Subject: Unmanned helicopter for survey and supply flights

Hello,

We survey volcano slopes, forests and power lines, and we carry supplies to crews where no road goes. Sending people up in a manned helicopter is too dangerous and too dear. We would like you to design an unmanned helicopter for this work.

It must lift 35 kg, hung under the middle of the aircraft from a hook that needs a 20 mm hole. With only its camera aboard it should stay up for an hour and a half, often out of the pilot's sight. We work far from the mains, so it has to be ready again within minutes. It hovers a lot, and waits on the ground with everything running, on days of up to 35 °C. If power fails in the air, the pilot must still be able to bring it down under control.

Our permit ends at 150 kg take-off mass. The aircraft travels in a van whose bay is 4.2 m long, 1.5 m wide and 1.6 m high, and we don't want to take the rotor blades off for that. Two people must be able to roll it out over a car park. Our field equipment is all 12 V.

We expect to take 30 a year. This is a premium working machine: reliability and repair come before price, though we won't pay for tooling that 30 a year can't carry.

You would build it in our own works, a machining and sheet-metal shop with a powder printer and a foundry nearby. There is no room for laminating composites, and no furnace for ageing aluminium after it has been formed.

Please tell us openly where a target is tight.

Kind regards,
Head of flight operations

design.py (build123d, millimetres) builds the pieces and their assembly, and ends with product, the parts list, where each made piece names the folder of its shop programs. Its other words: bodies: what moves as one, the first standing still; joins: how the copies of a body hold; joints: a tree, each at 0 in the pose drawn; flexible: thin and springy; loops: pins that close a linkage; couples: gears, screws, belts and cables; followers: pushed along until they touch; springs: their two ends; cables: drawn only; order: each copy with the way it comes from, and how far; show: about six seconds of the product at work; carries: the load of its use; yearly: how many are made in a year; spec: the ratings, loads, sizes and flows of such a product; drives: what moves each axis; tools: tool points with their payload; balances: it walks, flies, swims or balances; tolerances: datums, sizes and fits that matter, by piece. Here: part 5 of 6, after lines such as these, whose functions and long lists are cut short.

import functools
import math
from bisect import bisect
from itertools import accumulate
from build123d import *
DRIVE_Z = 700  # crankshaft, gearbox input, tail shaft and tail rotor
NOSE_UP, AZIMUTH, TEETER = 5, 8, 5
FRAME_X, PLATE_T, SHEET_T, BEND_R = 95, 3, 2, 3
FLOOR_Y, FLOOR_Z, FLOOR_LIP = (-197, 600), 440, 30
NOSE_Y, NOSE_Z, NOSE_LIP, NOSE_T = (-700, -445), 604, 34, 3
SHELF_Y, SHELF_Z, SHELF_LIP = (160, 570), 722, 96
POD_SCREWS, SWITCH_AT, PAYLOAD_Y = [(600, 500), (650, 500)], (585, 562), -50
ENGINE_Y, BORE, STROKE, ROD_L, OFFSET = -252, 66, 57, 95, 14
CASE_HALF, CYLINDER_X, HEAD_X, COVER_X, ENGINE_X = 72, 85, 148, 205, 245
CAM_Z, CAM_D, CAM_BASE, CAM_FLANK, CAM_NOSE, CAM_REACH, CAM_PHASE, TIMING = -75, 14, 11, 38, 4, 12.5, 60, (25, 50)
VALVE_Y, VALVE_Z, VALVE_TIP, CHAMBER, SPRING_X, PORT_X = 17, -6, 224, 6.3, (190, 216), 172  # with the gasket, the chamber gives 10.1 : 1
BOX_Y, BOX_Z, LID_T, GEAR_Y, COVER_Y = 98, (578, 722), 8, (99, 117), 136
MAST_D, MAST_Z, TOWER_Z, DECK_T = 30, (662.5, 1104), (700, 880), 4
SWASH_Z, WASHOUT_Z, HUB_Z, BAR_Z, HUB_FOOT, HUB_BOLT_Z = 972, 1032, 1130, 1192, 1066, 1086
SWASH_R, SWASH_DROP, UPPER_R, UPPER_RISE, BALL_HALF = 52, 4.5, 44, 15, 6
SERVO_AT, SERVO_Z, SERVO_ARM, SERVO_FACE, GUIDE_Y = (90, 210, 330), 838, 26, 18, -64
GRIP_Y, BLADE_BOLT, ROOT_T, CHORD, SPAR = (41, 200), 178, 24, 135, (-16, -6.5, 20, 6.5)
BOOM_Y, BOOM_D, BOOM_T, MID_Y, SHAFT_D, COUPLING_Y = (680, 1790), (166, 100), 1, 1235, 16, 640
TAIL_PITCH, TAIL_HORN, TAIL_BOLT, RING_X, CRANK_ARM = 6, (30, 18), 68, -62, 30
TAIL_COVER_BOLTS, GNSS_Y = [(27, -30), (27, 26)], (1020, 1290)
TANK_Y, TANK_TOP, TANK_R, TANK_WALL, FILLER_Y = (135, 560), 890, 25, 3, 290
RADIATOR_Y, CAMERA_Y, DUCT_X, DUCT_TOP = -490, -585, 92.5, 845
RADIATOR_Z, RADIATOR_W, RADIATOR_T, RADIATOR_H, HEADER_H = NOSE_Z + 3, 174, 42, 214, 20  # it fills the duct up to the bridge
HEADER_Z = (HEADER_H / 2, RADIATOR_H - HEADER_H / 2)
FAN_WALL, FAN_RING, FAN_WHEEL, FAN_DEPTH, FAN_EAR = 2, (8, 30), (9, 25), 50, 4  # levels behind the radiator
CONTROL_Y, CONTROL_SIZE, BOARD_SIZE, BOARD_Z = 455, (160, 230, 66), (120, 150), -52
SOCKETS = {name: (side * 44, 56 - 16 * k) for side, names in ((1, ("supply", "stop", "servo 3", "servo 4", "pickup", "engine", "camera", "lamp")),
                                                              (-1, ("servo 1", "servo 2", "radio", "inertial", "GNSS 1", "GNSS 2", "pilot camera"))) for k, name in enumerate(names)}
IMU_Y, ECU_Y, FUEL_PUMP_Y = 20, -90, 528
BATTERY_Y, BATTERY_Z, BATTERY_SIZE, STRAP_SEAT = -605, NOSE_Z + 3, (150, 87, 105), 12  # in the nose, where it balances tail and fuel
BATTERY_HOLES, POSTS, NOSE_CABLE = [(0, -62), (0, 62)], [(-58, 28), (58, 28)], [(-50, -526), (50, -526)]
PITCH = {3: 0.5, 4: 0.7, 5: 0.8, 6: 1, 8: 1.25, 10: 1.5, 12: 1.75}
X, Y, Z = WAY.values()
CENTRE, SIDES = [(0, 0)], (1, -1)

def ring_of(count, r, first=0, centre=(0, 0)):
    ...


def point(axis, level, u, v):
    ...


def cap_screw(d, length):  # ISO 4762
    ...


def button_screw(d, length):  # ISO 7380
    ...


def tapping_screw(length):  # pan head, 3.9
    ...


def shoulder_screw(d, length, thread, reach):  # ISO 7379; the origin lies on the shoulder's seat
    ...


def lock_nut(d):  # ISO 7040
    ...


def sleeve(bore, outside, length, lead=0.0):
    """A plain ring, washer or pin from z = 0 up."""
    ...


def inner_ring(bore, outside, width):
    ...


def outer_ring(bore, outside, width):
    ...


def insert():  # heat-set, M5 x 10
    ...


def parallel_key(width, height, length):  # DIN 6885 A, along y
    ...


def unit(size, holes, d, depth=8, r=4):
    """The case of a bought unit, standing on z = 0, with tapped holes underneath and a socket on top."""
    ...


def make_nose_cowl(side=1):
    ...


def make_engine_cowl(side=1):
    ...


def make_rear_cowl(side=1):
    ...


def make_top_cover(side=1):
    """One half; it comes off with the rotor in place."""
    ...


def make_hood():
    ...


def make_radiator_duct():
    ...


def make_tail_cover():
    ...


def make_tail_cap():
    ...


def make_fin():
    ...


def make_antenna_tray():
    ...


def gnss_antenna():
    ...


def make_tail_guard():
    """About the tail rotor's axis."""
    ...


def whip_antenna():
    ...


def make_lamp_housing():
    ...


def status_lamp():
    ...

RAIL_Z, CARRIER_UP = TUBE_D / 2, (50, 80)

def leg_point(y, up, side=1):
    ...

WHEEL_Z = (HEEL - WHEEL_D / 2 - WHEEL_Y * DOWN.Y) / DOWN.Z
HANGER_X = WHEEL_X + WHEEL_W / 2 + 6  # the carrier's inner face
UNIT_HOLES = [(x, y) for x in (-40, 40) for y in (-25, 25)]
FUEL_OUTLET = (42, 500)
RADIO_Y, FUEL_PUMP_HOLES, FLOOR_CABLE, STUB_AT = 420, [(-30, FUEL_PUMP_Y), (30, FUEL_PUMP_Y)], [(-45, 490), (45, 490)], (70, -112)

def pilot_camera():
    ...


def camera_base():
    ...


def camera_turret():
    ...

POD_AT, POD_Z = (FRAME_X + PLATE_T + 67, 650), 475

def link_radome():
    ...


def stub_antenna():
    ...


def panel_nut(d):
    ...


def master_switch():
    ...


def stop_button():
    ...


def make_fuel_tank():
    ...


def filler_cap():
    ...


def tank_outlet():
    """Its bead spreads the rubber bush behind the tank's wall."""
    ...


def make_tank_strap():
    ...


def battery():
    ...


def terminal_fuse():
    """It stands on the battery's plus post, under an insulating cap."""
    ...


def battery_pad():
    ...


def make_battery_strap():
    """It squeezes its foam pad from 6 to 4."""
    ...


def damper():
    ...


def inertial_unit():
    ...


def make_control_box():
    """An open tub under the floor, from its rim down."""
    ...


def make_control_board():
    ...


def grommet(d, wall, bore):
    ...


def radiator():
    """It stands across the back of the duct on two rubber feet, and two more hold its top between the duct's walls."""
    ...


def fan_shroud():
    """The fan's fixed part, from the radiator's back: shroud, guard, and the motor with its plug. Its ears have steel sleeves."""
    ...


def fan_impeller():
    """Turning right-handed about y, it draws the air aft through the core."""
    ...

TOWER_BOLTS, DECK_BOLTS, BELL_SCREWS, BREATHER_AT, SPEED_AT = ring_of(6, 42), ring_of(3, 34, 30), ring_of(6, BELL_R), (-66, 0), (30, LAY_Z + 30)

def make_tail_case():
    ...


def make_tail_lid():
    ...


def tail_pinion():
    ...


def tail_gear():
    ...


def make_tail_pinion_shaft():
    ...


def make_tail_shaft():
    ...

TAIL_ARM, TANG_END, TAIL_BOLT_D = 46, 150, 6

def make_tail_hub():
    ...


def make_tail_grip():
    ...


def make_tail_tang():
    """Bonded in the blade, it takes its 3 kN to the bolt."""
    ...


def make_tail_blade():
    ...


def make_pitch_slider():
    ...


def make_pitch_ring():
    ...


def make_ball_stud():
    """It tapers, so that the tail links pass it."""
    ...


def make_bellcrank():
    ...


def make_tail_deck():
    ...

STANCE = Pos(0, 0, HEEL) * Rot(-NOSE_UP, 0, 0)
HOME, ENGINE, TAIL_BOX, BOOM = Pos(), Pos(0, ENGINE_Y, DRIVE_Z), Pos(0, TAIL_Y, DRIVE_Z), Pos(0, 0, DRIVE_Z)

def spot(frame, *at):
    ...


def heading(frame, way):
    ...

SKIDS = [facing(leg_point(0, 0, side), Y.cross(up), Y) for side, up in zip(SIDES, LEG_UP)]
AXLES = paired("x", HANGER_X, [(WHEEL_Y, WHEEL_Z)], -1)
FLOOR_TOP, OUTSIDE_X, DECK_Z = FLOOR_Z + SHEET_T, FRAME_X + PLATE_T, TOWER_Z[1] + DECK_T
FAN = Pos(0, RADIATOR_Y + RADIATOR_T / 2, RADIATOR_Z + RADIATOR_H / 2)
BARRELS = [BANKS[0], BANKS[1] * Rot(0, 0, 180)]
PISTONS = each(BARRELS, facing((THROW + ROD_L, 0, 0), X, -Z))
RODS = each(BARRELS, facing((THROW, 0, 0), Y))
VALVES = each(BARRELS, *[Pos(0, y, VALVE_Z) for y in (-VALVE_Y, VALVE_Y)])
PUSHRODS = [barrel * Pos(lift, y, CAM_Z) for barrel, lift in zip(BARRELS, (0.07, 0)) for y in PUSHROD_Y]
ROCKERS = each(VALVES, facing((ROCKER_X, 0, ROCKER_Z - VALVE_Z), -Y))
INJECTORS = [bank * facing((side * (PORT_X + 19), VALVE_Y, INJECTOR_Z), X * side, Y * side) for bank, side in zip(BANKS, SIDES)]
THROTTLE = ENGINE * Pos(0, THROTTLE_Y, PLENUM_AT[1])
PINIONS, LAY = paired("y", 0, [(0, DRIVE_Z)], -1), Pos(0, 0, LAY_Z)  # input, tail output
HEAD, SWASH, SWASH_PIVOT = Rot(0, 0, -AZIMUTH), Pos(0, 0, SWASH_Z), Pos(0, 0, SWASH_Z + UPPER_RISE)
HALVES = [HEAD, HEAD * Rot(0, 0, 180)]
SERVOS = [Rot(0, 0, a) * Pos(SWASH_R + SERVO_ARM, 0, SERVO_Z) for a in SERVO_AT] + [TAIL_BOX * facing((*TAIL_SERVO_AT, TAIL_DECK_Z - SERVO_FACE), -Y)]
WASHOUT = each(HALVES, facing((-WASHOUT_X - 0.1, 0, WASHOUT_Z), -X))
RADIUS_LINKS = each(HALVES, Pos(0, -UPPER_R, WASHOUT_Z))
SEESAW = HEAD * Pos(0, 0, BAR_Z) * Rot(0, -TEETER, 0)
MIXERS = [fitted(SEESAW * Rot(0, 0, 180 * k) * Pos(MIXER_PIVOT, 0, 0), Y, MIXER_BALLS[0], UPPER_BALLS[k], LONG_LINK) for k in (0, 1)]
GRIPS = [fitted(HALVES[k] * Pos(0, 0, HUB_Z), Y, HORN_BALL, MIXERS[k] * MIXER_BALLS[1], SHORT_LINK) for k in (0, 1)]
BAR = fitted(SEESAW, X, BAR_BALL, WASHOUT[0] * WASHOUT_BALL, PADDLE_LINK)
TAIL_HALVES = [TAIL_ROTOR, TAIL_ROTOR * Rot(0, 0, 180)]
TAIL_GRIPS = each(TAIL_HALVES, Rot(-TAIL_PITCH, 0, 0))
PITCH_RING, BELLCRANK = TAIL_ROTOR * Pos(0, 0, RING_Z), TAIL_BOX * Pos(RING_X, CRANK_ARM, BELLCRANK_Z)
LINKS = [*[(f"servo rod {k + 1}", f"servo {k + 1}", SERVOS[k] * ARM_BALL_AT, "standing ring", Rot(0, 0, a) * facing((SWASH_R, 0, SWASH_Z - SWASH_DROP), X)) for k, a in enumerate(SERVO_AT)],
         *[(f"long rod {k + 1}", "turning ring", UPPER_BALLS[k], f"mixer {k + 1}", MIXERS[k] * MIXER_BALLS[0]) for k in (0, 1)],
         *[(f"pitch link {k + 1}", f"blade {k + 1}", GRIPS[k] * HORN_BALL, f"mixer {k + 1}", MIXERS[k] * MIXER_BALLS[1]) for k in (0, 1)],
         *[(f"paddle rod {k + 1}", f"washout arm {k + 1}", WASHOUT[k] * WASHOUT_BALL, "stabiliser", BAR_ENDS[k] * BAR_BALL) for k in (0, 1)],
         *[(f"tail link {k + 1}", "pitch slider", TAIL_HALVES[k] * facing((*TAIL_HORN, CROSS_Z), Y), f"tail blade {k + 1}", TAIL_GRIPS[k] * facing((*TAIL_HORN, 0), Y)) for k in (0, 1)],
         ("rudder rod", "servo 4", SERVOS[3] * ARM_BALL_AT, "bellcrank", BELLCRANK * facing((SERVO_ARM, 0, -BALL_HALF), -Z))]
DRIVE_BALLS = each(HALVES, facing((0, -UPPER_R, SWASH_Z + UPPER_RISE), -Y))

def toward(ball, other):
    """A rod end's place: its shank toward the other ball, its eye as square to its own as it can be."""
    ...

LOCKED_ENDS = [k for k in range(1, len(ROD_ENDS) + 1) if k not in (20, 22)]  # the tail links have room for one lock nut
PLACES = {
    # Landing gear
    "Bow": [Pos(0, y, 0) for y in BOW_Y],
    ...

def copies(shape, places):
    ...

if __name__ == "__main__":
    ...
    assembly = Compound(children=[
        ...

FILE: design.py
        *copies(make_tail_pinion_shaft(), PLACES["Tail pinion shaft"]),  # Tail pinion shaft
        *copies(outer_ring(12, 28, 8), PLACES["Tail bearing outer"]),  # Tail bearing outer
        *copies(inner_ring(12, 28, 8), PLACES["Tail bearing inner"]),  # Tail bearing inner
        *copies(tail_pinion(), PLACES["Tail pinion"]),  # Tail pinion
        *copies(tail_gear(), PLACES["Tail gear"]),  # Tail gear
        *copies(sleeve(0, 3, 16, 0.3), PLACES["Gear pin"]),  # Gear pin
        *copies(make_tail_case(), PLACES["Tail case"]),  # Tail case
        *copies(cap_screw(5, 16), PLACES["Tail case screw"]),  # Tail case screw
        *copies(make_tail_lid(), PLACES["Tail lid"]),  # Tail lid
        *copies(cap_screw(4, 12), PLACES["Tail lid screw"]),  # Tail lid screw
        *copies(make_tail_shaft(), PLACES["Tail rotor shaft"]),  # Tail rotor shaft
        *copies(parallel_key(4, 4, 32), PLACES["Slider key"]),  # Slider key
        *copies(make_tail_hub(), PLACES["Tail hub"]),  # Tail hub
        *copies(sleeve(0, 4, 24, 0.3), PLACES["Tail hub pin"]),  # Tail hub pin
        *copies(make_tail_grip(), PLACES["Tail grip"]),  # Tail grip
        *copies(outer_ring(8, 16, 5), PLACES["Tail grip bearing outer"]),  # Tail grip bearing outer
        *copies(inner_ring(8, 16, 5), PLACES["Tail grip bearing inner"]),  # Tail grip bearing inner
        *copies(sleeve(13, 15.9, 1), PLACES["Tail thrust shim"]),  # Tail thrust shim
        *copies(sleeve(8.2, 15.94, 1.5), PLACES["Tail thrust seat"]),  # Tail thrust seat
        *copies(sleeve(8, 15.8, 3.5), PLACES["Tail thrust race"]),  # Tail thrust race
        *copies(sleeve(5.3, 10, 1), PLACES["Tail grip washer"]),  # Tail grip washer
        *copies(cap_screw(5, 10), PLACES["Tail grip screw, thread lock"]),  # Tail grip screw, thread lock
        *copies(make_tail_blade(), PLACES["Tail blade"]),  # Tail blade
        *copies(make_tail_tang(), PLACES["Tail tang"]),  # Tail tang
        *copies(cap_screw(TAIL_BOLT_D, 32), PLACES["Tail blade bolt"]),  # Tail blade bolt
        *copies(lock_nut(TAIL_BOLT_D), PLACES["Tail blade nut"]),  # Tail blade nut
        *copies(make_pitch_slider(), PLACES["Pitch slider"]),  # Pitch slider
        *copies(inner_ring(20, 32, 7), PLACES["Slider bearing inner"]),  # Slider bearing inner
        *copies(outer_ring(20, 32, 7), PLACES["Slider bearing outer"]),  # Slider bearing outer
        *copies(make_pitch_ring(), PLACES["Pitch ring"]),  # Pitch ring
        *copies(make_ball_stud(), PLACES["Ball stud"]),  # Ball stud
        *copies(make_bellcrank(), PLACES["Bellcrank"]),  # Bellcrank
        *copies(shoulder_screw(8, 8.1, 6, 4), PLACES["Bellcrank pivot"]),  # Bellcrank pivot
        *copies(make_tail_deck(), PLACES["Tail deck"]),  # Tail deck
        *copies(make_tail_guard(), PLACES["Tail guard"]),  # Tail guard
        *copies(cap_screw(5, 20), PLACES["Guard screw"]),  # Guard screw
        *copies(whip_antenna(), PLACES["Whip antenna"]),  # Whip antenna
        *copies(tapping_screw(32), PLACES["Whip screw"]),  # Whip screw
        *copies(make_tail_cover(), PLACES["Tail cover"]),  # Tail cover
        *copies(make_fin(), PLACES["Fin"]),  # Fin
        *copies(make_tail_cap(), PLACES["Tail cap"]),  # Tail cap
        *copies(button_screw(4, 10), PLACES["Tail cover screw"]),  # Tail cover screw
        *copies(make_antenna_tray(), PLACES["Antenna tray"]),  # Antenna tray
        *copies(gnss_antenna(), PLACES["GNSS antenna"]),  # GNSS antenna
        *copies(button_screw(4, 10), PLACES["GNSS screw"]),  # GNSS screw
        # Fuel, cooling and electrics
        *copies(make_fuel_tank(), PLACES["Fuel tank"]),  # Fuel tank
        *copies(filler_cap(), PLACES["Filler cap"]),  # Filler cap
        *copies(grommet(14, TANK_WALL, 8.8), PLACES["Tank bush"]),  # Tank bush
        *copies(tank_outlet(), PLACES["Fuel nipple"]),  # Fuel nipple
        *copies(make_tank_strap(), PLACES["Tank strap"]),  # Tank strap
        *copies(button_screw(5, 8), PLACES["Strap screw"]),  # Strap screw
        *copies(unit((80, 30, 34), [(-30, 0), (30, 0)], 4), PLACES["Fuel pump"]),  # Fuel pump
        *copies(unit((110, 80, 36), UNIT_HOLES, 4), PLACES["Engine controller"]),  # Engine controller
        *copies(unit((110, 80, 36), UNIT_HOLES, 4), PLACES["Radio"]),  # Radio
        *copies(button_screw(4, 8), PLACES["Unit screw, thread lock"]),  # Unit screw, thread lock
        *copies(damper(), PLACES["Damper"]),  # Damper
        *copies(inertial_unit(), PLACES["Inertial unit"]),  # Inertial unit
        *copies(battery(), PLACES["Battery"]),  # Battery
        *copies(make_battery_strap(), PLACES["Battery strap"]),  # Battery strap
        *copies(battery_pad(), PLACES["Battery pad"]),  # Battery pad
        *copies(insert(), PLACES["Battery insert"]),  # Battery insert
        *copies(cap_screw(5, 12), PLACES["Battery screw"]),  # Battery screw
        *copies(terminal_fuse(), PLACES["Terminal fuse"]),  # Terminal fuse
        *copies(cap_screw(6, 25), PLACES["Terminal screw"]),  # Terminal screw
        *copies(cap_screw(6, 10), PLACES["Minus screw"]),  # Minus screw
        *copies(make_control_box(), PLACES["Control box"]),  # Control box
        *copies(button_screw(4, 10), PLACES["Control box screw"]),  # Control box screw
        *copies(make_control_board(), PLACES["Control board"]),  # Control board
        *copies(cap_screw(3, 8), PLACES["Board screw"]),  # Board screw
        *copies(grommet(32, SHEET_T, 26), PLACES["Grommet"]),  # Grommet
        *copies(grommet(20, NOSE_T, 15), PLACES["Nose grommet"]),  # Nose grommet
        *copies(stop_button(), PLACES["Stop button"]),  # Stop button
        *copies(master_switch(), PLACES["Master switch"]),  # Master switch
        *copies(panel_nut(16), PLACES["Switch nut"]),  # Switch nut
        *copies(radiator(), PLACES["Radiator"]),  # Radiator
        *copies(sleeve(5.2, 18, 3), PLACES["Radiator foot"]),  # Radiator foot
        *copies(button_screw(5, 12), PLACES["Radiator screw, thread lock"]),  # Radiator screw, thread lock
        *copies(fan_shroud(), PLACES["Fan shroud"]),  # Fan shroud
        *copies(fan_impeller(), PLACES["Fan impeller"]),  # Fan impeller
        *copies(button_screw(5, 12), PLACES["Fan screw, thread lock"]),  # Fan screw, thread lock
        *copies(camera_base(), PLACES["Camera base"]),  # Camera base
        *copies(camera_turret(), PLACES["Camera turret"]),  # Camera turret
        *copies(button_screw(5, 10), PLACES["Camera screw"]),  # Camera screw
        *copies(pilot_camera(), PLACES["Pilot camera"]),  # Pilot camera
        *copies(button_screw(4, 8), PLACES["Pilot camera screw"]),  # Pilot camera screw
        *copies(link_radome(), PLACES["Link radome"]),  # Link radome
        *copies(button_screw(4, 10), PLACES["Radome screw"]),  # Radome screw
        *copies(panel_nut(10), PLACES["Antenna nut"]),  # Antenna nut
        *copies(stub_antenna(), PLACES["Stub antenna"]),  # Stub antenna
        *copies(make_lamp_housing(), PLACES["Lamp housing"]),  # Lamp housing
        *copies(cap_screw(5, 12), PLACES["Lamp screw"]),  # Lamp screw
        *copies(status_lamp(), PLACES["Status lamp"]),  # Status lamp
        # Cowling
        *copies(make_radiator_duct(), PLACES["Radiator duct"]),  # Radiator duct
        *copies(tapping_screw(13), PLACES["Duct screw"]),  # Duct screw
        *copies(make_hood(), PLACES["Hood"]),  # Hood
        *copies(tapping_screw(13), PLACES["Hood screw"]),  # Hood screw
        *copies(make_nose_cowl(), PLACES["Port nose cowl"]),  # Port nose cowl
        *copies(make_engine_cowl(), PLACES["Port engine cowl"]),  # Port engine cowl
        *copies(make_rear_cowl(), PLACES["Port rear cowl"]),  # Port rear cowl
        *copies(make_nose_cowl(-1), PLACES["Starboard nose cowl"]),  # Starboard nose cowl
        *copies(make_engine_cowl(-1), PLACES["Starboard engine cowl"]),  # Starboard engine cowl
        *copies(make_rear_cowl(-1), PLACES["Starboard rear cowl"]),  # Starboard rear cowl
        *copies(button_screw(5, 10), PLACES["Cowl screw"]),  # Cowl screw
        *copies(make_top_cover(), PLACES["Port top cover"]),  # Port top cover
        *copies(make_top_cover(-1), PLACES["Starboard top cover"]),  # Starboard top cover
        *copies(button_screw(5, 10), PLACES["Top cover screw"]),  # Top cover screw
    ])


# ---- The product's description
def nos(name, *numbers):
    """Copies by their numbers, or all of them."""
    return [f"{name}-{k}" for k in numbers or range(1, len(PLACES[name]) + 1)]


def male(d, reach, pitch=None, shank=0):
    return [{"male": True, "d": d, "pitch": pitch or PITCH[d], "from": [0, 0, -shank], "to": [0, 0, -reach]}]


def female(axis, centres, d, start, end):
    return [{"male": False, "d": d, "pitch": PITCH[d], "from": list(point(axis, start, *c)), "to": list(point(axis, end, *c))} for c in centres]


def where(frame, *at):
    return [round(v, 4) for v in spot(STANCE * frame, *at or (0, 0, 0))]


def towards(frame, way):
    return [round(v, 6) for v in heading(STANCE * frame, Vector(way).normalized())]


def joined(how, name, *others, only=()):
    """The copies of a piece, shared out in order among the other copies or pieces."""
    mine, hosts = nos(name, *only), [copy for other in others for copy in (nos(other) if other in PLACES else [other])]
    return [[copy, hosts[k * len(hosts) // len(mine)], how] for k, copy in enumerate(mine)]


def joint(kind, moves, carrier, frame, way, **more):
    return {"name": moves, "type": kind, "on": carrier, "moves": moves, "at": where(frame), "axis": towards(frame, way), **more}


def put(name, way=Z, travel=40, *numbers, also=None):
    """Each copy comes from a way in its own axes; copies that come the same way share a step. also: the other part of a bought unit."""
    steps = {}
    for k in numbers or range(1, len(PLACES[name]) + 1):
        steps.setdefault(tuple(towards(PLACES[name][k - 1], way)), []).extend(f"{n}-{k}" for n in (name, also) if n)
    return [{"put": names, "from": list(way), "travel": travel} for way, names in steps.items()]


def screw(name, travel=30, *numbers):
    return put(name, Z, travel, *numbers)


def singly(name, travel, *numbers):
    return [step for k in numbers or range(1, len(PLACES[name]) + 1) for step in screw(name, travel, k)]


def bearing(name, way, travel, *numbers):
    return put(f"{name} outer", way, travel, *numbers, also=f"{name} inner")


def first(name, k=1):
    return [{"put": [f"{name}-{k}"]}]


def group(name, steps, way, travel, frame=HOME):
    """Built aside, then brought in."""
    return [{"group": name, "steps": steps}, {"put": [f"@{name}"], "from": towards(frame, way), "travel": travel}]


def moves(name, *ways, k=1):
    """A copy that leaves its place by several straight moves."""
    return [{"put": [f"{name}-{k}"], "path": [[round(v, 4) for v in heading(STANCE, way)] for way in ways]}]


def twice(steps):
    return [*steps(1), *steps(2)]


def pair(k):
    return 2 * k - 1, 2 * k


def crank_steps():
    """Each rod takes its needle cage, and then slips over its pin."""
    rods = twice(lambda k: group(f"connecting rod {k}", [*first("Connecting rod", k), *put("Big-end bearing", Z, 20, k)], Z, 40, RODS[k - 1]))
    return [*first("Centre web"), *rods, *put("Rear crank", Y), *put("Front crank", -Y), *bearing("Main bearing", Z, 80)]


def head_steps(k):
    name = ("Port head", "Starboard head")[k - 1]
    steps = [*first(name), *put("Rocker shaft", Z, 50, k), *put("Valve seat", -X, 20, *pair(k)), *put("Valve guide", X, 40, *pair(k)), *put("Valve", -X, 80, *pair(k)), *put("Valve spring", Z, 40, *pair(k)), *put("Spring retainer", Z, 20, *pair(k)), *put("Valve clip", -Y, 12, *pair(k))]
    return group(name.lower(), steps, X, 80, BARRELS[k - 1])


def tappet_steps(way, *numbers):
    """The pushrods pass the wall of the open half of the crankcase, and are pressed into their tappets inside it."""
    back = lambda k: {f"Pushrod-{k}": [round(12 * v, 4) for v in towards(PUSHRODS[k - 1], X)]}
    return [*put("Pushrod", X, 80, *numbers), *[{**step, "aside": back(k)} for k in numbers for step in moves("Tappet", way * 60, k=k)]]


def engine_steps():
    return [*first("Rear crankcase"), *put("Oil pump", -Y, 90, also="Oil pump rotor"), *tappet_steps(-Y, 2, 3), *put("Oil pump washer", Z, 10), *screw("Oil pump screw", 40),
            *group("baffle", [*first("Baffle"), *put("Baffle nut", Z, 10)], -Y, 90), *put("Baffle washer", Z, 10), *screw("Baffle screw"), *put("Case dowel", -Z, 20, 1, 2), *put("Bell dowel", Z, 20),
            *group("crankshaft", crank_steps(), -Y, 120), *group("camshaft", [*first("Camshaft"), *singly("Cam", 130, 2, 3, 1, 4), *put("Oil pump pin", Z, 25)], -Y, 90),
            *group("front crankcase", [*first("Front crankcase"), *tappet_steps(Y, 1, 4)], -Y, 120), *put("Case dowel", -Z, 20, 3, 4), *put("Crank seal", Z, 40), *put("Rotor key", Z, 20), *put("Crank gear"), *put("Cam gear", Z, 30), *put("Cam gear pin", Z, 40),
            *put("Generator rotor", -Y, 50), *put("Crank washer"), *screw("Crank screw, thread lock", 40, 2),
            *group("front cover", [*first("Front cover"), *put("Lead grommet", Z, 20), *put("Generator stator", Y, 80), *screw("Stator screw, thread lock", 80)], -Y, 80), *screw("Case screw", 120),
            *put("Water pump", -Y), *put("Ignition coil", -Y), *screw("Accessory screw"), *screw("Oil filter"), *screw("Oil filler"), *screw("Drain plug", 30, 2), *screw("Crank pickup"),
            *twice(lambda k: group(f"piston {k}", [*first("Piston", k), *put("Piston ring", Z, 20, 2 * k), *put("Piston ring", Z, 20, 2 * k - 1)], Z, 40, PISTONS[k - 1])), *put("Piston pin", Z, 70), *put("Pin plug", Z, 15),
            *put("Cylinder", X, 170), *screw("Water nipple"), *put("Head gasket", X, 80), *twice(head_steps), *screw("Head screw", 150), *screw("Oil nipple"),
            *put("Rocker", Z, 20, 1, 3), *put("Rocker", -Z, 20, 2, 4), *put("Rocker clip", -Y, 12), *screw("Lash screw", 20), *put("Lash nut", Z, 10), *put("Cover gasket", X), *put("Rocker cover", X, 50),
            *screw("Rocker cover screw"), *screw("Spark plug", 70), *put("Plug cap"), *put("Port seal", Z, 10), *put("Intake manifold", Z, 60), *screw("Manifold screw", 16),
            *twice(lambda k: group(f"injector {k}", [*first("Injector", k), *put("Injector seal", -Z, 12, k)], Z, 20, INJECTORS[k - 1])), *screw("Injector screw", 20),
            *put("Throttle seal", Z, 10), *put("Throttle body", Y, 30, also="Butterfly"), *screw("Throttle screw", 20), *put("Exhaust gasket", Z, 10),
            *put("Clutch key", Z, 20), *put("Shoe carrier", Y, 30), *[s for k in (1, 2, 3) for s in group(f"shoe {k}", [*first("Clutch shoe", k), *put("Clutch lining", Z, 20, k)], Y, 30)],
            *put("Garter spring", Z, 20), *put("Shoe cover"), *screw("Crank screw, thread lock", 30, 1)]


def mast_steps():
    return [*first("Gear lid"), *put("Mast tower"), *singly("Tower screw", 20), *bearing("Mast bearing", -Z, 30, 1), *put("Mast", Z, 240), *bearing("Mast bearing", Z, 250, 2), *put("Mast collar", Z, 240),
            *screw("Collar screw, thread lock"), *put("Mast key", Z, 20), *put("Crown wheel", -Z, 50), *put("Mast washer", -Z), *screw("Mast screw, thread lock")]


def gearbox_steps():
    cover = lambda name, seal, rings, way: group(name.lower(), [*first(name), *put(seal, Z, 50), *bearing(rings, -Z, 40)], way, 60)
    return [*first("Gear case"), *screw("Drain plug", 30, 1), *put("Sight glass"), *put("Cover dowel", Z, 20), *bearing("Lay bearing", Z, 20, 2), *moves("Bevel pinion", Y * 20, Z * 130),
            *group("lay shaft", [*first("Lay shaft"), *put("Pinion key", Z, 20)], Y, 230), *bearing("Lay bearing", Z, 40, 1), *put("Lay key", Z, 20), *put("Spur wheel", Z, 30), *put("Lay washer"),
            *screw("Lay screw, thread lock"), *bearing("Pinion bearing", Z, 20), *put("Pinion shaft"), *put("Output pinion shaft"),
            *cover("Clutch housing", "Input seal", "Input bearing", -Y), *cover("Tail gear cover", "Shaft seal", "Cover bearing", Y), *screw("Cover screw", 80),
            *put("Freewheel key", Z, 10), *group("clutch drum", [*first("Clutch drum"), *put("Freewheel", -Z, 20)], -Y, 50), *put("Engine plate", Z, 20), *screw("Bell screw"),
            *group("mast", mast_steps(), Z, 90), *screw("Lid screw"), *screw("Breather"), *screw("Rotor pickup", 40)]


def exhaust_steps():
    return [*first("Muffler shell"), *put("Muffler wall", Z, 110, 3), *put("Muffler wall", -Z, 110, 2), *put("Muffler wall", -Z, 20, 1), *put("Muffler end", Z, 20), *put("Muffler hanger", Y, 20),
            *put("Exhaust outlet", -X, 130), *put("Port exhaust pipe", X, 60), *put("Starboard exhaust pipe", -X, 60), *put("Exhaust flange", -Z, 20)]


def end_steps(e):
    nut = put("Rod nut", -Z, 15, LOCKED_ENDS.index(e) + 1) if e in LOCKED_ENDS else []
    return [*nut, *put("Rod end", -Z, 15, e, also="Rod end ball")]


def link_steps(k, rod, n, way, frame, travel=40, screws=2):
    """A control link with its two rod ends and their screws."""
    return [*group(LINKS[k - 1][0], [*first(rod, n), *end_steps(2 * k - 1), *end_steps(2 * k)], way, travel, frame), *screw("Ball screw, thread lock", 20, *pair(k)[:screws])]


def tail_grip_steps(k):
    grip = [*first("Tail grip", k), *bearing("Tail grip bearing", -Z, 20, 2 * k - 1), *bearing("Tail grip bearing", Z, 60, 2 * k), *put("Tail thrust shim", Z, 50, k)]
    return [*group(f"tail grip {k}", grip, X, 40, TAIL_GRIPS[k - 1]), *put("Tail thrust seat", Z, 50, k, also="Tail thrust race"), *put("Tail grip washer", Z, 50, k),
            *screw("Tail grip screw, thread lock", 60, k), *link_steps(9 + k, "Tail stud", k, Y, TAIL_HALVES[k - 1])]


def tail_steps():
    """Both bearings are pressed onto the rotor shaft first. Case and lid are warmed to 100 C, which widens their seats by 0.05, and take the outer rings without force."""
    shaft = [*first("Tail rotor shaft"), *put("Tail gear", Z, 130), *put("Gear pin", Z, 30, 2), *bearing("Tail bearing", Z, 20, 3), *bearing("Tail bearing", Z, 110, 4)]
    slider = [*first("Pitch ring"), *bearing("Slider bearing", Z, 20), *put("Pitch slider", Z, 30), *screw("Ball stud")]
    deck = [*first("Tail deck"), *put("Tail servo case", Y, 30, also="Tail servo output"), *screw("Servo screw", 20, 13, 14, 15, 16), *put("Servo arm", -Z, 20, 4), *put("Arm washer", Z, 20, 4), *screw("Arm screw, thread lock", 20, 4),
            *put("Bellcrank", -Z, 20), *screw("Bellcrank pivot"), *link_steps(12, "Rudder stud", 1, -Z, HOME)]
    return [*first("Boom end"), *bearing("Tail bearing", -Z, 20, 1), *bearing("Tail bearing", Z, 20, 2), *put("Tail pinion shaft", Y, 80), *put("Rear drive shaft", -Y), *put("Pinion shaft pin"),
            *put("Tail pinion", -Z, 30), *put("Gear pin", Z, 30, 1), *group("boom frame", [*first("Boom frame"), *put("Needle bearing", Z, 20, 2)], -Y, 620),
            *group("boom flange", [*first("Boom flange"), *put("Needle bearing", -Z, 20, 1), *put("Boom dowel", -Z, 20)], -Y, 80), *group("boom", [*first("Boom shell"), *put("Boom shell", Z, 20, 2)], Y, 1160),
            *put("Coupling hub", -Y, 40, 2), *put("Shaft pin", Z, 40, 4), *put("Coupling pin", Z, 20, 3, 4),
            *group("tail case", [*first("Tail case"), *group("tail rotor shaft", shaft, -X, 70)], Y, 40), *screw("Tail case screw", 30, 3, 4),
            *moves("Tail case screw", Y * 20, -Z * 50, k=1), *moves("Tail case screw", Y * 20, Z * 50, k=2),
            *put("Tail lid", -X, 110), *screw("Tail lid screw", 20), *put("Slider key", Z, 20), *group("pitch slider", slider, -X, 100),
            *put("Tail hub"), *put("Tail hub pin"), *twice(tail_grip_steps), *group("tail deck", deck, -Z, 70), *put("Tail guard", -Z), *screw("Guard screw", 70), *put("Whip antenna", X), *screw("Whip screw", 40),
            *twice(lambda k: group(f"tail blade {k}", [*first("Tail blade", k), *put("Tail tang", -X, 100, k)], X, 40, TAIL_GRIPS[k - 1])), *screw("Tail blade bolt", 40), *put("Tail blade nut"),
            *group("antenna tray", [*first("Antenna tray"), *put("GNSS antenna"), *screw("GNSS screw")], Z, 60),
            *group("tail cover", [*first("Tail cover"), *put("Fin"), *put("Tail cap", Y)], Z, 120), *screw("Tail cover screw", 50)]

def control_steps():
    deck = [*first("Servo deck"), *put("Deck nut", Z, 10), *put("Servo case", -Z, 30, 1, 2, 3, also="Servo output"), *screw("Servo screw", 20, *range(1, 13)), *put("Servo arm", -Z, 20, 1, 2, 3), *put("Arm washer", Z, 20, 1, 2, 3),
            *screw("Arm screw, thread lock", 20, 1, 2, 3), *put("Swash guide"), *screw("Guide screw")]
    swash = [*first("Turning ring"), *put("Swash seat", Z, 30, also="Swash ball"), *bearing("Swash bearing", -Z, 20), *put("Standing ring", -Z, 20),
             *group("washout", [*first("Washout block"), *twice(washout_steps)], Z, 40), *screw("Ball screw, thread lock", 20, 25, 26)]
    return [*group("servo deck", deck, Z, 300), *screw("Deck screw"), *[s for k in (1, 2, 3) for s in link_steps(k, "Servo rod", k, Z, HOME, 160, 1)],
            *group("swashplate", swash, Z, 160), {"put": ["Guide ball-1"], "from": towards(HOME, Z), "travel": 50}, *screw("Guide pin", 40), *screw("Ball screw, thread lock", 20, 2, 4, 6)]


def washout_steps(k):
    link = [*first("Radius link", k), *put("Radius stud", -Z, 15, k), *end_steps(24 + k)]
    return [*group(f"washout arm {k}", [*link, *put("Washout arm", Z, 20, k), *screw("Link pivot", 40, k)], -Y, 70, HALVES[k - 1]), *screw("Washout pivot", 20, k)]


def grip_steps(k):
    grip = [*first("Grip", k), *bearing("Grip bearing", -Z, 20, 2 * k - 1), *bearing("Grip bearing", Z, 110, 2 * k), *put("Thrust shim", Z, 100, k), *put("Pitch horn", X, 20, k), *screw("Horn screw, thread lock", 20, *pair(k))]
    return [*put("Grip shim", Z, 90, k), *group(f"grip {k}", grip, Y, 100, HALVES[k - 1]), *put("Thrust bearing seat", Z, 100, k, also="Thrust bearing race"), *put("Spindle washer", Z, 90, k), *screw("Spindle screw, thread lock", 110, k)]


def hub_steps():
    return [*first("Hub"), *put("Washout pin", Z, 20), *put("Flap damper", Z, 20), *put("Spindle", Y, 170), *twice(grip_steps), *put("Seesaw", X, 150), *screw("Teeter pivot"), *bearing("Bar bearing", Z, 20),
            *put("Mixer", Y, 20), *screw("Mixer pivot"), *put("Stabiliser bar", X, 580), *put("Paddle arm", -X, 430), *put("Paddle", X, 80), *put("Bar pin")]


def blade_steps(k):
    blade = [*first("Blade root", k), *put("Blade cuff", Y, 312, k), *put("Main blade", Y, 252, k), *put("Tang pin", Z, 30, *range(8 * k - 7, 8 * k + 1)), *put("Nose weight", Z, 1200, k), *put("Blade tip", Y, 60, k)]
    return [*group(f"blade {k}", blade, Y, 70, GRIPS[k - 1]), *screw("Blade bolt", 70, k), *put("Blade nut", Z, 30, k)]


def cowl_steps(side, way):
    return group(f"{side.lower()} cowling", [*first(f"{side} engine cowl"), *put(f"{side} nose cowl", -Y), *put(f"{side} rear cowl", Y)], way, 320)


ORDER = [
    *first("Floor"), *put("Clinch nut", Z, 20), *put("Grommet", Z, 20), *group("port plate", [*first("Side plate"), *put("Plate nut", Z, 10, *range(1, 7))], X, 40),
    *group("starboard plate", [*first("Side plate", 2), *put("Plate nut", Z, 10, *range(7, 11))], -X, 40), *put("Nose deck", -Z, 80), *put("Rivet", Z, 20), *put("Nose rivet", Z, 20),
    *put("Nose grommet", Z, 20), *put("Bulkhead", Y), *screw("Bulkhead screw"),
    *put("Bow clamp", -Z, 20, 1, 2, 3, 4), *put("Bow", -Z), *put("Bow clamp", Z, 30, 5, 6, 7, 8), *screw("Clamp screw", 50), *put("Foot plug", -Z, 30),
    *twice(lambda k: group(f"skid {k}", [*first("Skid", k), *put("Loop plug", -Z, 30, *pair(k))], -Y, 160, SKIDS[k - 1])), *screw("Foot screw", 50), *screw("Loop screw", 50),
    *put("Stub antenna", -Z), *put("Antenna nut"), *put("Engine controller"), *put("Radio"), *put("Fuel pump"), *put("Damper"), *put("Inertial unit"), *singly("Unit screw, thread lock", 15), *put("Payload bracket", -Z), *screw("Payload screw"),
    *group("control box", [*first("Control box"), *put("Control board", Z, 70), *screw("Board screw", 70)], -Z, 40), *screw("Control box screw"),
    *put("Stop button", Z, 50), *put("Master switch", Z, 50), *put("Switch nut"),
    *group("power unit", [*gearbox_steps(), *group("engine", engine_steps(), -Y, 60), *singly("Engine screw", 25)], Z, 260), *screw("Mount screw, thread lock"),
    *group("exhaust", exhaust_steps(), -Y, 320), *[s for k, side in enumerate((1, 1, -1, -1), 1) for s in moves("Exhaust screw", -Y * 16, X * side * 130, k=k)], *screw("Hanger screw", 20),
    *put("Drive sleeve", Y), *put("Front drive shaft", Y, 40), *put("Coupling hub", -Y, 40, 1), *put("Shaft pin", Z, 40, 1, 2, 3), *put("Coupling pin", Z, 20, 1, 2), *put("Centring pin", Z, 20), *put("Coupling disc", Z, 20),
    *group("tail", tail_steps(), Y, 80), *screw("Boom screw"), *put("Lamp housing", Y), *screw("Lamp screw", 120), *put("Status lamp", Y),
    *group("shelf", [*first("Tank shelf"), *put("Shelf nut", Z, 20)], Z, 140), *screw("Shelf screw"), *group("tank", [*first("Fuel tank"), *put("Tank bush", Z, 20), *put("Fuel nipple", Z, 20)], Z, 60), *put("Tank strap", Z, 280), *screw("Strap screw"), *put("Filler cap"),
    *put("Camera base", -Z, 60, also="Camera turret"), *screw("Camera screw"), *group("sensor bracket", [*first("Sensor bracket"), *put("Bracket nut", Z, 20)], -Z, 40), *screw("Bracket screw"), *put("Pilot camera", -Y, 60), *screw("Pilot camera screw"),
    *put("Radiator foot", Z, 40, 1, 2), *group("radiator", [*first("Radiator"), *put("Fan shroud", Y, also="Fan impeller"), *screw("Fan screw, thread lock")], Z, 240), *screw("Radiator screw, thread lock", 30, 1, 2),
    *moves("Radiator duct", Z * 20, -Y * 240), *screw("Duct screw", 15), *twice(lambda k: moves("Radiator foot", Y * 40, k=2 + k)), *screw("Radiator screw, thread lock", 30, 3, 4), *put("Battery insert", Z, 20),
    *put("Pod bracket", X), *screw("Pod screw"), *put("Link radome", -Z), *screw("Radome screw"), *control_steps(),
    *group("rotor head", hub_steps(), Z, 110), *screw("Hub bolt", 60), *put("Hub nut"),
    *twice(lambda k: link_steps(7 + k, "Paddle rod", k, Y, HALVES[k - 1])), *twice(lambda k: link_steps(3 + k, "Long rod", k, X, HALVES[k - 1] * Rot(0, 0, 7))),
    *twice(lambda k: link_steps(5 + k, "Pitch stud", k, X, HALVES[k - 1], 20)), *twice(blade_steps),
    *moves("Air filter", Y * 10.5, Z * 110), *cowl_steps("Port", X), *cowl_steps("Starboard", -X), *screw("Cowl screw", 220), *put("Hood", Z, 120), *twice(lambda k: moves("Hood screw", -Y * 55, Z * 60, k=k)),
    *moves("Port top cover", Z * 65, X * 200), *moves("Starboard top cover", Z * 65, -X * 200), *screw("Top cover screw", 100),
    *put("Battery", Z, 250), *group("battery strap", [*first("Battery strap"), *put("Battery pad", -Z, 110)], Z, 240), *screw("Battery screw", 250), *put("Terminal fuse", Z, 150), *screw("Terminal screw", 150), *screw("Minus screw", 150),
    *put("Wheel carrier", -Y, 40, 1), *put("Wheel carrier", Y, 40, 2), *screw("Carrier screw", 50), *put("Wheel"), *put("Axle", Z, 100),
]

# Pins (m6), keys, bearing rings on shafts (k5), lip seals and rubber bushes that are drawn at their nominal size take their grip from their tolerances
# The joint faces of crankcase, timing chest and gear cases get flange sealant, and every screw in metal gets thread lock
JOINS = [
    *joined("glue", "Foot plug", *nos("Bow", 1, 2, 1, 2)), *joined("glue", "Loop plug", "Skid"), *joined("press", "Plate nut", *nos("Side plate", *[1] * 6, *[2] * 4)),
    *joined("press", "Deck nut", "Servo deck"), *joined("press", "Baffle nut", "Baffle"), *joined("press", "Battery insert", "Radiator duct"), *joined("glue", "Battery pad", "Battery strap"), *joined("snap", "Nose grommet", "Nose deck"),
    *joined("press", "Clinch nut", "Floor"), *joined("press", "Shelf nut", "Tank shelf"), *joined("press", "Bracket nut", "Sensor bracket"), *joined("snap", "Grommet", "Floor"),
    *joined("press", "Case dowel", "Rear crankcase", "Front crankcase"), *joined("press", "Main bearing outer", "Rear crankcase", "Front crankcase"), *joined("press", "Main bearing inner", "Rear crank", "Front crank"),
    *joined("press", "Crank seal", "Rear crankcase"), *joined("press", "Rear crank", "Centre web"), *joined("press", "Front crank", "Centre web"),
    *joined("press", "Piston pin", "Connecting rod"), *joined("press", "Pin plug", "Piston pin"), *joined("press", "Cam", "Camshaft"), *joined("press", "Tappet", "Pushrod"), *joined("press", "Cam gear pin", "Camshaft"),
    *joined("press", "Plug cap", "Spark plug"), *joined("press", "Valve seat", "Port head", "Starboard head"), *joined("press", "Valve guide", "Port head", "Starboard head"),
    *joined("glue", "Cover gasket", "Rocker cover"), *joined("clamp", "Air filter", "Throttle body"),
    *joined("weld", "Muffler wall", "Muffler shell"), *joined("weld", "Muffler end", "Muffler shell"), *joined("weld", "Muffler hanger", "Muffler shell"), *joined("weld", "Port exhaust pipe", "Muffler end"),
    *joined("weld", "Starboard exhaust pipe", "Muffler wall-1"), *joined("weld", "Exhaust outlet", "Muffler wall-1"), *joined("weld", "Exhaust flange", "Port exhaust pipe", "Starboard exhaust pipe"),
    *joined("press", "Shoe carrier", "Rear crank"), *joined("press", "Bell dowel", "Rear crankcase"), *joined("snap", "Lead grommet", "Front cover"),
    *joined("press", "Rocker shaft", "Port head", "Starboard head"), *joined("press", "Oil pump pin", "Camshaft"),
    *joined("glue", "Clutch lining", "Clutch shoe"), *joined("press", "Freewheel", "Clutch drum"), *joined("press", "Freewheel", "Pinion shaft-1"), *joined("press", "Cover dowel", "Gear case"), *joined("press", "Sight glass", "Gear case"),
    *joined("press", "Pinion bearing outer", "Gear case"), *joined("press", "Pinion bearing inner", "Pinion shaft", "Output pinion shaft"), *joined("press", "Cover bearing outer", "Tail gear cover"),
    *joined("press", "Input bearing outer", "Clutch housing"), *joined("press", "Input bearing inner", "Pinion shaft"), *joined("press", "Input seal", "Clutch housing"),
    *joined("press", "Cover bearing inner", "Output pinion shaft"), *joined("press", "Shaft seal", "Tail gear cover"), *joined("press", "Lay bearing outer", "Gear case"), *joined("press", "Lay bearing inner", "Lay shaft"),
    *joined("press", "Mast bearing outer", "Mast tower"), *joined("press", "Mast bearing inner", "Mast"), *joined("press", "Swash seat", "Turning ring"), *joined("glue", "Swash bearing inner", "Turning ring"),
    *joined("glue", "Swash bearing outer", "Standing ring"), *joined("press", "Washout pin", "Hub"), *joined("press", "Flap damper", "Hub"), *joined("press", "Grip bearing outer", "Grip"),
    *joined("press", "Tang pin", "Blade root"), *joined("glue", "Main blade", "Blade root"), *joined("glue", "Blade cuff", "Blade root"), *joined("glue", "Blade tip", "Main blade"),
    *joined("glue", "Nose weight", "Main blade"), *joined("glue", "Tail tang", "Tail blade"), *joined("glue", "Paddle", "Stabiliser bar"), ["Boom shell-1", "Boom shell-2", "weld"],
    *joined("press", "Bar bearing outer", "Seesaw"), *joined("press", "Bar bearing inner", "Stabiliser bar"), *joined("press", "Bar pin", "Stabiliser bar"),
    *joined("press", "Shaft pin", "Output pinion shaft", "Front drive shaft", "Front drive shaft", "Rear drive shaft"), *joined("press", "Pinion shaft pin", "Tail pinion shaft"), *joined("press", "Coupling pin", "Coupling hub"), *joined("press", "Coupling pin", "Coupling disc"),
    *joined("press", "Centring pin", "Front drive shaft"),
    *[j for frame in ("Boom flange", "Boom frame", "Boom end") for j in joined("glue", "Boom shell", frame)], *joined("press", "Boom dowel", "Boom flange"), *joined("press", "Needle bearing", "Boom flange", "Boom frame"),
    *joined("press", "Tail bearing outer", "Boom end", "Boom end", "Tail case", "Tail lid"), *joined("press", "Tail bearing inner", "Tail pinion shaft", "Tail rotor shaft"),
    *joined("press", "Gear pin", "Tail pinion shaft", "Tail rotor shaft"), *joined("press", "Slider key", "Tail rotor shaft"), *joined("press", "Tail hub pin", "Tail rotor shaft"),
    *joined("press", "Tail grip bearing outer", "Tail grip"), *joined("press", "Tail grip bearing inner", "Tail hub"), *joined("glue", "Slider bearing inner", "Pitch slider"), *joined("glue", "Slider bearing outer", "Pitch ring"),
    *joined("glue", "Fin", "Tail cover"), *joined("glue", "Tail cap", "Tail cover"), *joined("glue", "Antenna tray", "Boom shell-1"), *joined("press", "Filler cap", "Fuel tank"), *joined("snap", "Tank bush", "Fuel tank"), *joined("press", "Fuel nipple", "Tank bush"),
    *joined("glue", "Status lamp", "Lamp housing"),
    *[j for side in ("Port", "Starboard") for end in ("nose", "rear") for j in joined("glue", f"{side} {end} cowl", f"{side} engine cowl")],
]

SERVO_SWING, RUDDER_SWING, LIFT = 45, 9.6, CAM_REACH + CAM_NOSE - CAM_BASE  # 32 degrees give the collective, -2 to 12; the rest is for 8 degrees of cyclic. Tail pitch: -10 to 22
JOINTS = [
    *[joint("hinge", f"wheel {k}", "airframe", axle, Z) for k, axle in enumerate(AXLES, 1)],
    joint("hinge", "rotor", "airframe", Pos(0, 0, TOWER_Z[1]), -Z), joint("hinge", "lay shaft", "airframe", LAY, Y), joint("hinge", "input shaft", "airframe", BOOM * Pos(0, -GEAR_Y[1], 0), Y),
    joint("hinge", "tail shaft", "airframe", BOOM * Pos(0, GEAR_Y[1], 0), Y), joint("hinge", "tail rotor", "airframe", TAIL_BOX, -X), joint("hinge", "crankshaft", "airframe", ENGINE, Y), joint("hinge", "camshaft", "airframe", ENGINE * Pos(0, 0, CAM_Z), Y),
    *[joint("hinge", f"connecting rod {k}", "crankshaft", rod, Z) for k, rod in enumerate(RODS, 1)], *[joint("slide", f"piston {k}", "airframe", piston, Z, range=[-STROKE, 0]) for k, piston in enumerate(PISTONS, 1)],
    *[joint("slide", f"pushrod {k}", "airframe", rod * Pos(CYLINDER_X, 0, 0), X, range=[-0.25, LIFT]) for k, rod in enumerate(PUSHRODS, 1)], *[joint("hinge", f"rocker {k}", "airframe", rocker, Z, range=[-0.5, 10]) for k, rocker in enumerate(ROCKERS, 1)],
    *[joint("slide", f"valve {k}", "airframe", valve * Pos(PORT_X, 0, 0), -X, range=[0, LIFT + 0.3]) for k, valve in enumerate(VALVES, 1)],
    joint("hinge", "throttle", "airframe", THROTTLE * Pos(0, 20, 0), X, range=[0, 80]), joint("hinge", "camera", "airframe", Pos(0, CAMERA_Y, NOSE_Z - 45), Z, range=[-170, 170]),
    joint("hinge", "fan", "airframe", FAN * Pos(0, sum(FAN_WHEEL) / 2, 0), Y),
    *[joint("hinge", f"servo {k}", "airframe", servo, Y, range=[-swing, swing]) for k, servo, swing in zip((1, 2, 3, 4), SERVOS, (*[SERVO_SWING] * 3, RUDDER_SWING))],
    joint("slide", "swash ball", "rotor", SWASH_PIVOT, Z, range=[-19, 19]), joint("ball", "turning ring", "swash ball", SWASH_PIVOT, Z, range=[-14, 14]), joint("hinge", "standing ring", "turning ring", SWASH, Z),
    joint("slide", "guide ball", "standing ring", SWASH * Pos(0, GUIDE_Y, -SWASH_DROP), Y, range=[-7, 7]),
    joint("slide", "washout block", "rotor", Pos(0, 0, WASHOUT_Z), Z, range=[-10, 10]), joint("hinge", "seesaw", "rotor", SEESAW, Y, range=[TEETER - 15, TEETER + 15], holds_by="load"), joint("hinge", "stabiliser", "seesaw", BAR, X, range=[-25, 25]),
    *[j for k in (1, 2) for j in (joint("hinge", f"washout arm {k}", "washout block", WASHOUT[k - 1], Z, range=[-25, 25]), joint("hinge", f"radius link {k}", f"washout arm {k}", RADIUS_LINKS[k - 1], X, range=[-30, 30]),
                                  joint("hinge", f"blade {k}", "rotor", GRIPS[k - 1] * Pos(0, GRIP_Y[0], 0), -Y, range=[-15, 15]), joint("hinge", f"mixer {k}", "seesaw", MIXERS[k - 1], Y, range=[-40, 40]),
                                  joint("hinge", f"tail blade {k}", "tail rotor", TAIL_GRIPS[k - 1] * Pos(14, 0, 0), -X, range=[-16, 16]))],
    joint("slide", "pitch slider", "tail rotor", PITCH_RING, Z, range=[-5, 5]), joint("hinge", "pitch ring", "pitch slider", PITCH_RING, Z), joint("hinge", "bellcrank", "airframe", BELLCRANK, Z, range=[-10, 10]),
    *[joint("ball", name, carrier, toward(ball, other), Z, range=[-35, 35]) for name, carrier, ball, _, other in LINKS],
]

LOOPS = [
    *[{"between": [f"connecting rod {k}", f"piston {k}"], "at": where(rod, ROD_L, 0, 0), "axis": towards(rod, Z)} for k, rod in enumerate(RODS, 1)],
    *[{"between": [name, other], "type": "ball", "at": where(ball), "axis": towards(ball, Z)} for name, _, _, other, ball in LINKS],
    *[{"between": [f"radius link {k}", "turning ring"], "type": "ball", "at": where(ball), "axis": towards(ball, Z)} for k, ball in enumerate(DRIVE_BALLS, 1)],
    {"between": ["airframe", "guide ball"], "type": "slot", "at": where(SWASH, 0, GUIDE_Y, -SWASH_DROP), "axis": towards(HOME, Y), "along": towards(HOME, Z)},
    {"between": ["bellcrank", "pitch ring"], "type": "slot", "at": where(BELLCRANK, 0, -CRANK_ARM, 3), "axis": towards(HOME, Y), "along": towards(HOME, Z)},
]


def lead(d, *points, finish="black rubber"):
    """A cable or hose on the airframe, smooth through its points."""
    way = [Vector(p) for p in points]
    ways = [(b - a).normalized() for a, b in zip(way, way[1:])]
    return {"d": d, "finish": finish, "through": [["airframe", where(HOME, *p), towards(HOME, a + b)] for p, a, b in zip(way, ways[:1] + ways, ways + ways[-1:])]}


def from_board(socket, *points, d=4, pin=0, finish="black rubber"):
    """Up from its plug and through the grommet on its side."""
    (x, y), level, k = SOCKETS[socket], FLOOR_Z + BOARD_Z + 12, list(SOCKETS).index(socket) % 8
    (hole_x, hole_y), x, y = ring_of(8, 8.5, 90, FLOOR_CABLE[x > 0])[k] if pin >= 0 else FLOOR_CABLE[x > 0], x + pin, y + CONTROL_Y
    reach = min(abs(hole_y - y) / 3, 12) * (1 if hole_y > y else -1)
    return lead(d, (x, y, level), (x, y + reach, level + 14), (hole_x, hole_y - reach / 2, FLOOR_Z - 16), (hole_x, hole_y, FLOOR_Z), (hole_x, hole_y, FLOOR_Z + 30), *points, finish=finish)


def from_engine_controller(x, *points, d=4):
    return lead(d, (x, ECU_Y, FLOOR_TOP + 44), (1.5 * x, ECU_Y + math.copysign(4, points[0][1] - ECU_Y), FLOOR_TOP + 64), *points)


def mirrored(points, side):
    return [(side * x, y, z) for x, y, z in points]


def up_boom(x, z):
    """Past the coupling and through the boom's flange."""
    return [(x * 1.3, 585, DRIVE_Z + z - 45), (x * 1.1, 635, DRIVE_Z + z), (x, 690, DRIVE_Z + z)]


def from_battery(side, k):
    """Down through the nose deck and back under the engine, from the fuses on the starboard post or from the port one; k: which of the two leads."""
    x, (hole, y) = POSTS[1][0] + 4 * k, NOSE_CABLE[1]
    start = [(x, -543, TERMINAL_Z + 8), (x - 2, -528, TERMINAL_Z - 6)] if side < 0 else [(x, -577, TERMINAL_Z), (x, -556, TERMINAL_Z + 14), (x - 2, -530, TERMINAL_Z - 10)]
    return mirrored([*start, (hole + 3 * k, y, 650), (hole + 3 * k, y, NOSE_Z), (hole + 3 * k + 3, y + 14, 580), (62 + 4 * k, -450, 570), (72 + 3 * k, -400, 542), (67 + 4 * k, -350, 530), (67 + 4 * k, -200, 526)], side)


RED, HOSE = "red plastic", "#2a2a2a plastic"
RADIO_TOP, TERMINAL_Z = FLOOR_TOP + 44, BATTERY_Z + BATTERY_SIZE[2] + 8
CABLES = [
    *[lead(7, *from_battery(side, -1), *mirrored([(42, -135, 530), (12, -102, 516), (7, ECU_Y - 3, FLOOR_TOP + 44)], side), finish=finish) for side, finish in ((-1, RED), (1, "black rubber"))],
    lead(4, *from_battery(-1, 1), (-74, 100, 534), (-72, 420, 540), (-50, 560, 556), (-52, 582, 560), (-66, SWITCH_AT[0], SWITCH_AT[1] - 3), finish=RED),
    from_board("supply", (30, 520, 530), (-20, 575, 562), (-66, SWITCH_AT[0], SWITCH_AT[1] + 3), pin=2, finish=RED),
    from_board("supply", (48, 455, 528), (72, 380, 536), (74, 100, 534), *from_battery(1, 1)[::-1], pin=-2),
    from_engine_controller(2, (45, -135, 525), (78, -200, 535), (78, -350, 545), (78, -416, 620), (55, -431, 673), (49, -431, 690), (46, -428, 701), (44, -420, 710), (43, -409, 714), (43, -394, 714), d=7),  # starter-generator
    from_engine_controller(-2, (-45, -135, 525), (-78, -200, 535), (-78, -350, 545), (-78, -412, 620), (-62, -418, 684), (-51, -417, 709)),  # crank pickup
    from_engine_controller(5, (52, -130, 520), (87, -200, 532), (87, -350, 545), (86, -385, 640), (82, -385, 780), (72, -378, 800), (56, -376, 802)),  # coil
    from_engine_controller(-5, (-52, -130, 520), (-87, -200, 532), (-86, -330, 538), (-76, -366, 566), (-53, -372, 578)),  # coolant pump
    from_engine_controller(-3.5, (-24, -120, 536), (-68, -180, 549), (-68, -260, 549), (-68, -345, 550), (-62, -398, 578), (-50, -414, 620), (-25, -424, 635), (-7, -428, 651), (0, -429, 668), d=6),  # fan
    from_engine_controller(-6.5, (-40, -122, 544), (-86, -200, 556), (-89, -345, 562), (-89, -402, 620), (-94, -414, 700), (-88, -420, 775), (-58, -438, 809), (-55, -454, RADIATOR_Z + HEADER_Z[1]), d=3),  # coolant temperature
    *[from_engine_controller(side * 8, *mirrored([(60, -120, 535), (87, -140, 610), (88, -145, 740), (130, -170, 800), (200, -211 + side * OFFSET, 816), (213, -235 + side * OFFSET, 794)], side)) for side in SIDES],  # injectors
    from_engine_controller(10, (62, -108, 540), (87, -125, 610), (86, -130, 760), (80, -165, 830), (58, -185, 840)),  # throttle
    from_engine_controller(-10, (-55, -40, 510), (-86, 100, 500), (-86, 330, 500), (-72, 490, 512), (-30, 528, 510), (-5, FUEL_PUMP_Y, FLOOR_TOP + 42)),  # fuel pump
    *[lead(6, (36 + side * 20, -376, 818), (side * 100, -372, 812), (side * 190, -335, 795), (side * 240, -291 + side * OFFSET, 775), (side * 243, -260 + side * OFFSET, 747)) for side in SIDES],  # plugs
    from_board("engine", (62, 460, 505), (86, 330, 500), (86, 100, 500), (55, -40, 510), (6, -76, 506), (0, ECU_Y + 4, FLOOR_TOP + 44)),
    from_board("stop", (42, 520, 530), (42, 570, 560), (66, *SWITCH_AT)),
    from_board("servo 1", (-55, 460, 590), (-68, 330, 680), (-70, 160, 690), (-66, 124, 745), (-62, 95, 785), (-60, 78, 820)),
    from_board("servo 2", (-62, 455, 580), (-78, 330, 672), (-80, 160, 682), (-82, 118, 735), (-84, 30, 765), (-60, -70, 780), (-38, -91, 820)),
    from_board("servo 3", (55, 460, 590), (70, 330, 675), (76, 160, 686), (80, 120, 738), (92, 40, 780), (97, 13, 820)),
    from_board("pickup", (62, 450, 575), (60, 330, 650), (33, 190, 665), (SPEED_AT[0], COVER_Y + 16, SPEED_AT[1])),
    from_board("servo 4", (48, 520, 560), *up_boom(40, 3), (39, MID_Y, 703), (20, 1600, 730), (-2.3, 1750, 738), (-2.3, 1795, 738), (-6, 1860, 742), (-10, 1886, 735), (-10, 1892, 720)),
    lead(4, (8, RADIO_Y, RADIO_TOP), (10, 430, 520), (30, 520, 570), *up_boom(40, -4), (39, MID_Y, 696), (26, 1600, 726), (2.3, 1750, 738), (2.3, 1800, 738), (20, 1832, 742), (42, 1850, 736), (54, 1860, 708), (74, 1874, 670), (78, 1868, 645), (78, 1854, 640)),  # whip
    from_board("GNSS 1", (-46, 520, 560), *up_boom(-40, 3), (-30, 900, 722), (-4, 1005, 745), (0, GNSS_Y[0], 772), (0, GNSS_Y[0], 792)),
    from_board("GNSS 2", (-38, 524, 560), *up_boom(-40, -4), (-34, 1000, 712), (-19, MID_Y, 732), (-3, 1280, 742), (0, GNSS_Y[1], 765), (0, GNSS_Y[1], 792)),
    from_board("radio", (-42, 470, 508), (-14, 430, 512), (-6, RADIO_Y, RADIO_TOP)),
    from_board("inertial", (-62, 455, 515), (-84, 380, 512), (-86, 300, 512), (-86, 130, 512), (-40, 45, 540), (-6, 24, 528), (0, IMU_Y, FLOOR_TOP + 62)),
    from_board("camera", (64, 455, 520), (87, 330, 512), (87, 60, 512), (88, -200, 523), (80, -340, 526), (62, -440, 545), (20, -495, 578), (0, -523, 582)),
    from_board("pilot camera", (-66, 450, 525), (-87, 330, 522), (-87, 60, 522), (-88, -200, 523), (-82, -350, 528), (-80, -580, 548), (-50, -655, 500), (-8, -700, 520), (0, -780, 550), (0, -812, 550)),
    from_board("lamp", (46, 520, 515), (20, 600, 532), (0, 680, 534), (0, 765, 534)),
    lead(4, (*POD_AT, POD_Z), (163, 644, 505), (135, 540, 522), (100, 465, 520), (50, 432, 520), (6, 424, 508), (2, RADIO_Y, RADIO_TOP)),  # satellite link
    lead(3, (*STUB_AT, FLOOR_Z + 10), (72, -104, 476), (82, -40, 490), (86, 100, 490), (86, 250, 490), (80, 330, 492), (40, 400, 508), (2, 414, 504), (-1, RADIO_Y - 3, RADIO_TOP)),  # stub antenna
    # Oil: from the pump to the filter, and from there to both heads, which drain to the sump
    lead(7, (0, -158, 608), (8, -147, 598), (50, -152, 566), (76, -195, 555), (78, -320, 555), (88, -350, 572), (84, -357, 590), (76, -357, 589), finish=HOSE),
    lead(7, (56, -357, 611), (66, -359, 626), (92, -358, 670), (102, -335, 758), (112, -295, 758), (112, -200, 758), (155, -158, 738), (196, -161 + OFFSET, 700), (197.5, -182 + OFFSET, 694), finish=HOSE),
    lead(7, (112, -200, 758), (98, -172, 778), (55, -168, 790), (-60, -168, 790), (-150, -172, 745), (-196, -161 - OFFSET, 700), (-197.5, -182 - OFFSET, 694), finish=HOSE),
    # Fuel and coolant
    lead(10, (*FUEL_OUTLET, SHELF_Z - 32), (42, 503, 650), (24, 552, 570), (26, 540, 515), (28, FUEL_PUMP_Y, FLOOR_TOP + 34), finish=HOSE),
    *[lead(8, (-26 + 5 * side, FUEL_PUMP_Y, FLOOR_TOP + 34), (-22 + 5 * side, 524, 540), (side * 16, 440, 600), *mirrored([(50, 330, 610), (66, 200, 612), (84, 150, 670), (112, 80, 715), (170, -100, 745), (255, -196 + side * OFFSET, 768),
                                                                                                                          (256, -230 + side * OFFSET, 772), (235, -235 + side * OFFSET, 772)], side), finish=HOSE) for side in SIDES],
    lead(20, (-30, -454, 617), (-30, -436, 610), (-30, -426, 590), (-30, -412, 580), finish=HOSE),
    *[lead(14, (-10, -374, 616), (side * 30 - 4, -385, 628), (side * 95, -385, 680), (side * 128, -345, 790), (side * 134, -276 + side * OFFSET - 16, 800), (side * 134, -276 + side * OFFSET, 768), finish=HOSE) for side in SIDES],
    *[lead(14, (side * 134, -228 + side * OFFSET, 768), (side * 116, -200, 800), (side * 82, -250, 825), (side * 60, -330, 850), (30 + side * 30, -410, 838), (60, -454, RADIATOR_Z + HEADER_Z[1]), finish=HOSE) for side in SIDES],
]

product = {
    "name": "Unmanned helicopter",
    "yearly": 30,
    "pieces": {
        "Bow": {"folder": "bow", "material": "aluminium 6061-T6", "finish": "#2b2b2e paint"},
        "Skid": {"folder": "skid", "material": "stainless steel 304", "finish": "#7a5b47 paint"},
        "Foot plug": {"folder": "foot_plug", "material": "aluminium 6061-T6", "finish": "black anodised"},
        "Loop plug": {"folder": "loop_plug", "material": "aluminium 6061-T6", "finish": "black anodised"},
        "Foot screw": {"bought": "ISO4762 M6x16"},
        "Loop screw": {"bought": "ISO7380 M6x40"},
        "Bow clamp": {"folder": "bow_clamp", "material": "aluminium 6061-T6", "finish": "black anodised"},
        "Clamp screw": {"bought": "ISO4762 M6x40"},
        "Wheel carrier": {"folder": "wheel_carrier", "material": "aluminium 6061-T6", "finish": "black anodised", "threads": female("x", [(0, WHEEL_Z)], 12, HANGER_X, HANGER_X + 20) + [t for up in CARRIER_UP for t in female("y", [(leg_point(0, up).X, leg_point(0, up).Z)], 6, -12, 12)]},
        "Carrier screw": {"bought": "ISO7380 M6x40"},
        "Axle": {"folder": "axle", "material": "alloy steel 42CrMo4", "finish": "blackened steel", "threads": [{"male": True, "d": 12, "pitch": PITCH[12], "from": [0, 0, -3], "to": [0, 0, -18]}]},
        "Wheel": {"bought": "transport wheel 200 x 55, plain bore 15", "finish": "black rubber", "material": "rubber", "grams": 750},
        "Side plate": {"folder": "side_plate", "material": "aluminium 6061-T6", "finish": "black anodised"},
        "Floor": {"folder": "floor", "material": "aluminium 5052-H32", "finish": "black anodised"},
        "Nose deck": {"folder": "nose_deck", "material": "aluminium 5052-H32", "finish": "black anodised"},
        "Tank shelf": {"folder": "tank_shelf", "material": "aluminium 5052-H32", "finish": "black anodised"},
        "Bulkhead": {"folder": "bulkhead", "material": "aluminium 6061-T6", "finish": "black anodised"},
        "Rivet": {"bought": "RIVET 5x5"},
        "Nose rivet": {"bought": "RIVET 5x6"},
        "Plate nut": {"bought": "CLINCH M5"},
        "Clinch nut": {"bought": "CLINCH M6"},
        "Bulkhead screw": {"bought": "ISO7380 M6x14"},
        "Shelf nut": {"bought": "CLINCH M5"},
        "Shelf screw": {"bought": "ISO7380 M5x8"},
        "Payload bracket": {"folder": "payload_bracket", "material": "aluminium 5052-H32", "finish": "black anodised"},
        "Payload screw": {"bought": "ISO4762 M6x12"},
        "Sensor bracket": {"folder": "sensor_bracket", "material": "aluminium 5052-H32", "finish": "black anodised"},
        "Bracket nut": {"bought": "CLINCH M5"},
        "Bracket screw": {"bought": "ISO7380 M5x8"},
        "Pod bracket": {"folder": "pod_bracket", "material": "aluminium 5052-H32", "finish": "black anodised"},
        "Pod screw": {"bought": "ISO7380 M5x8"},
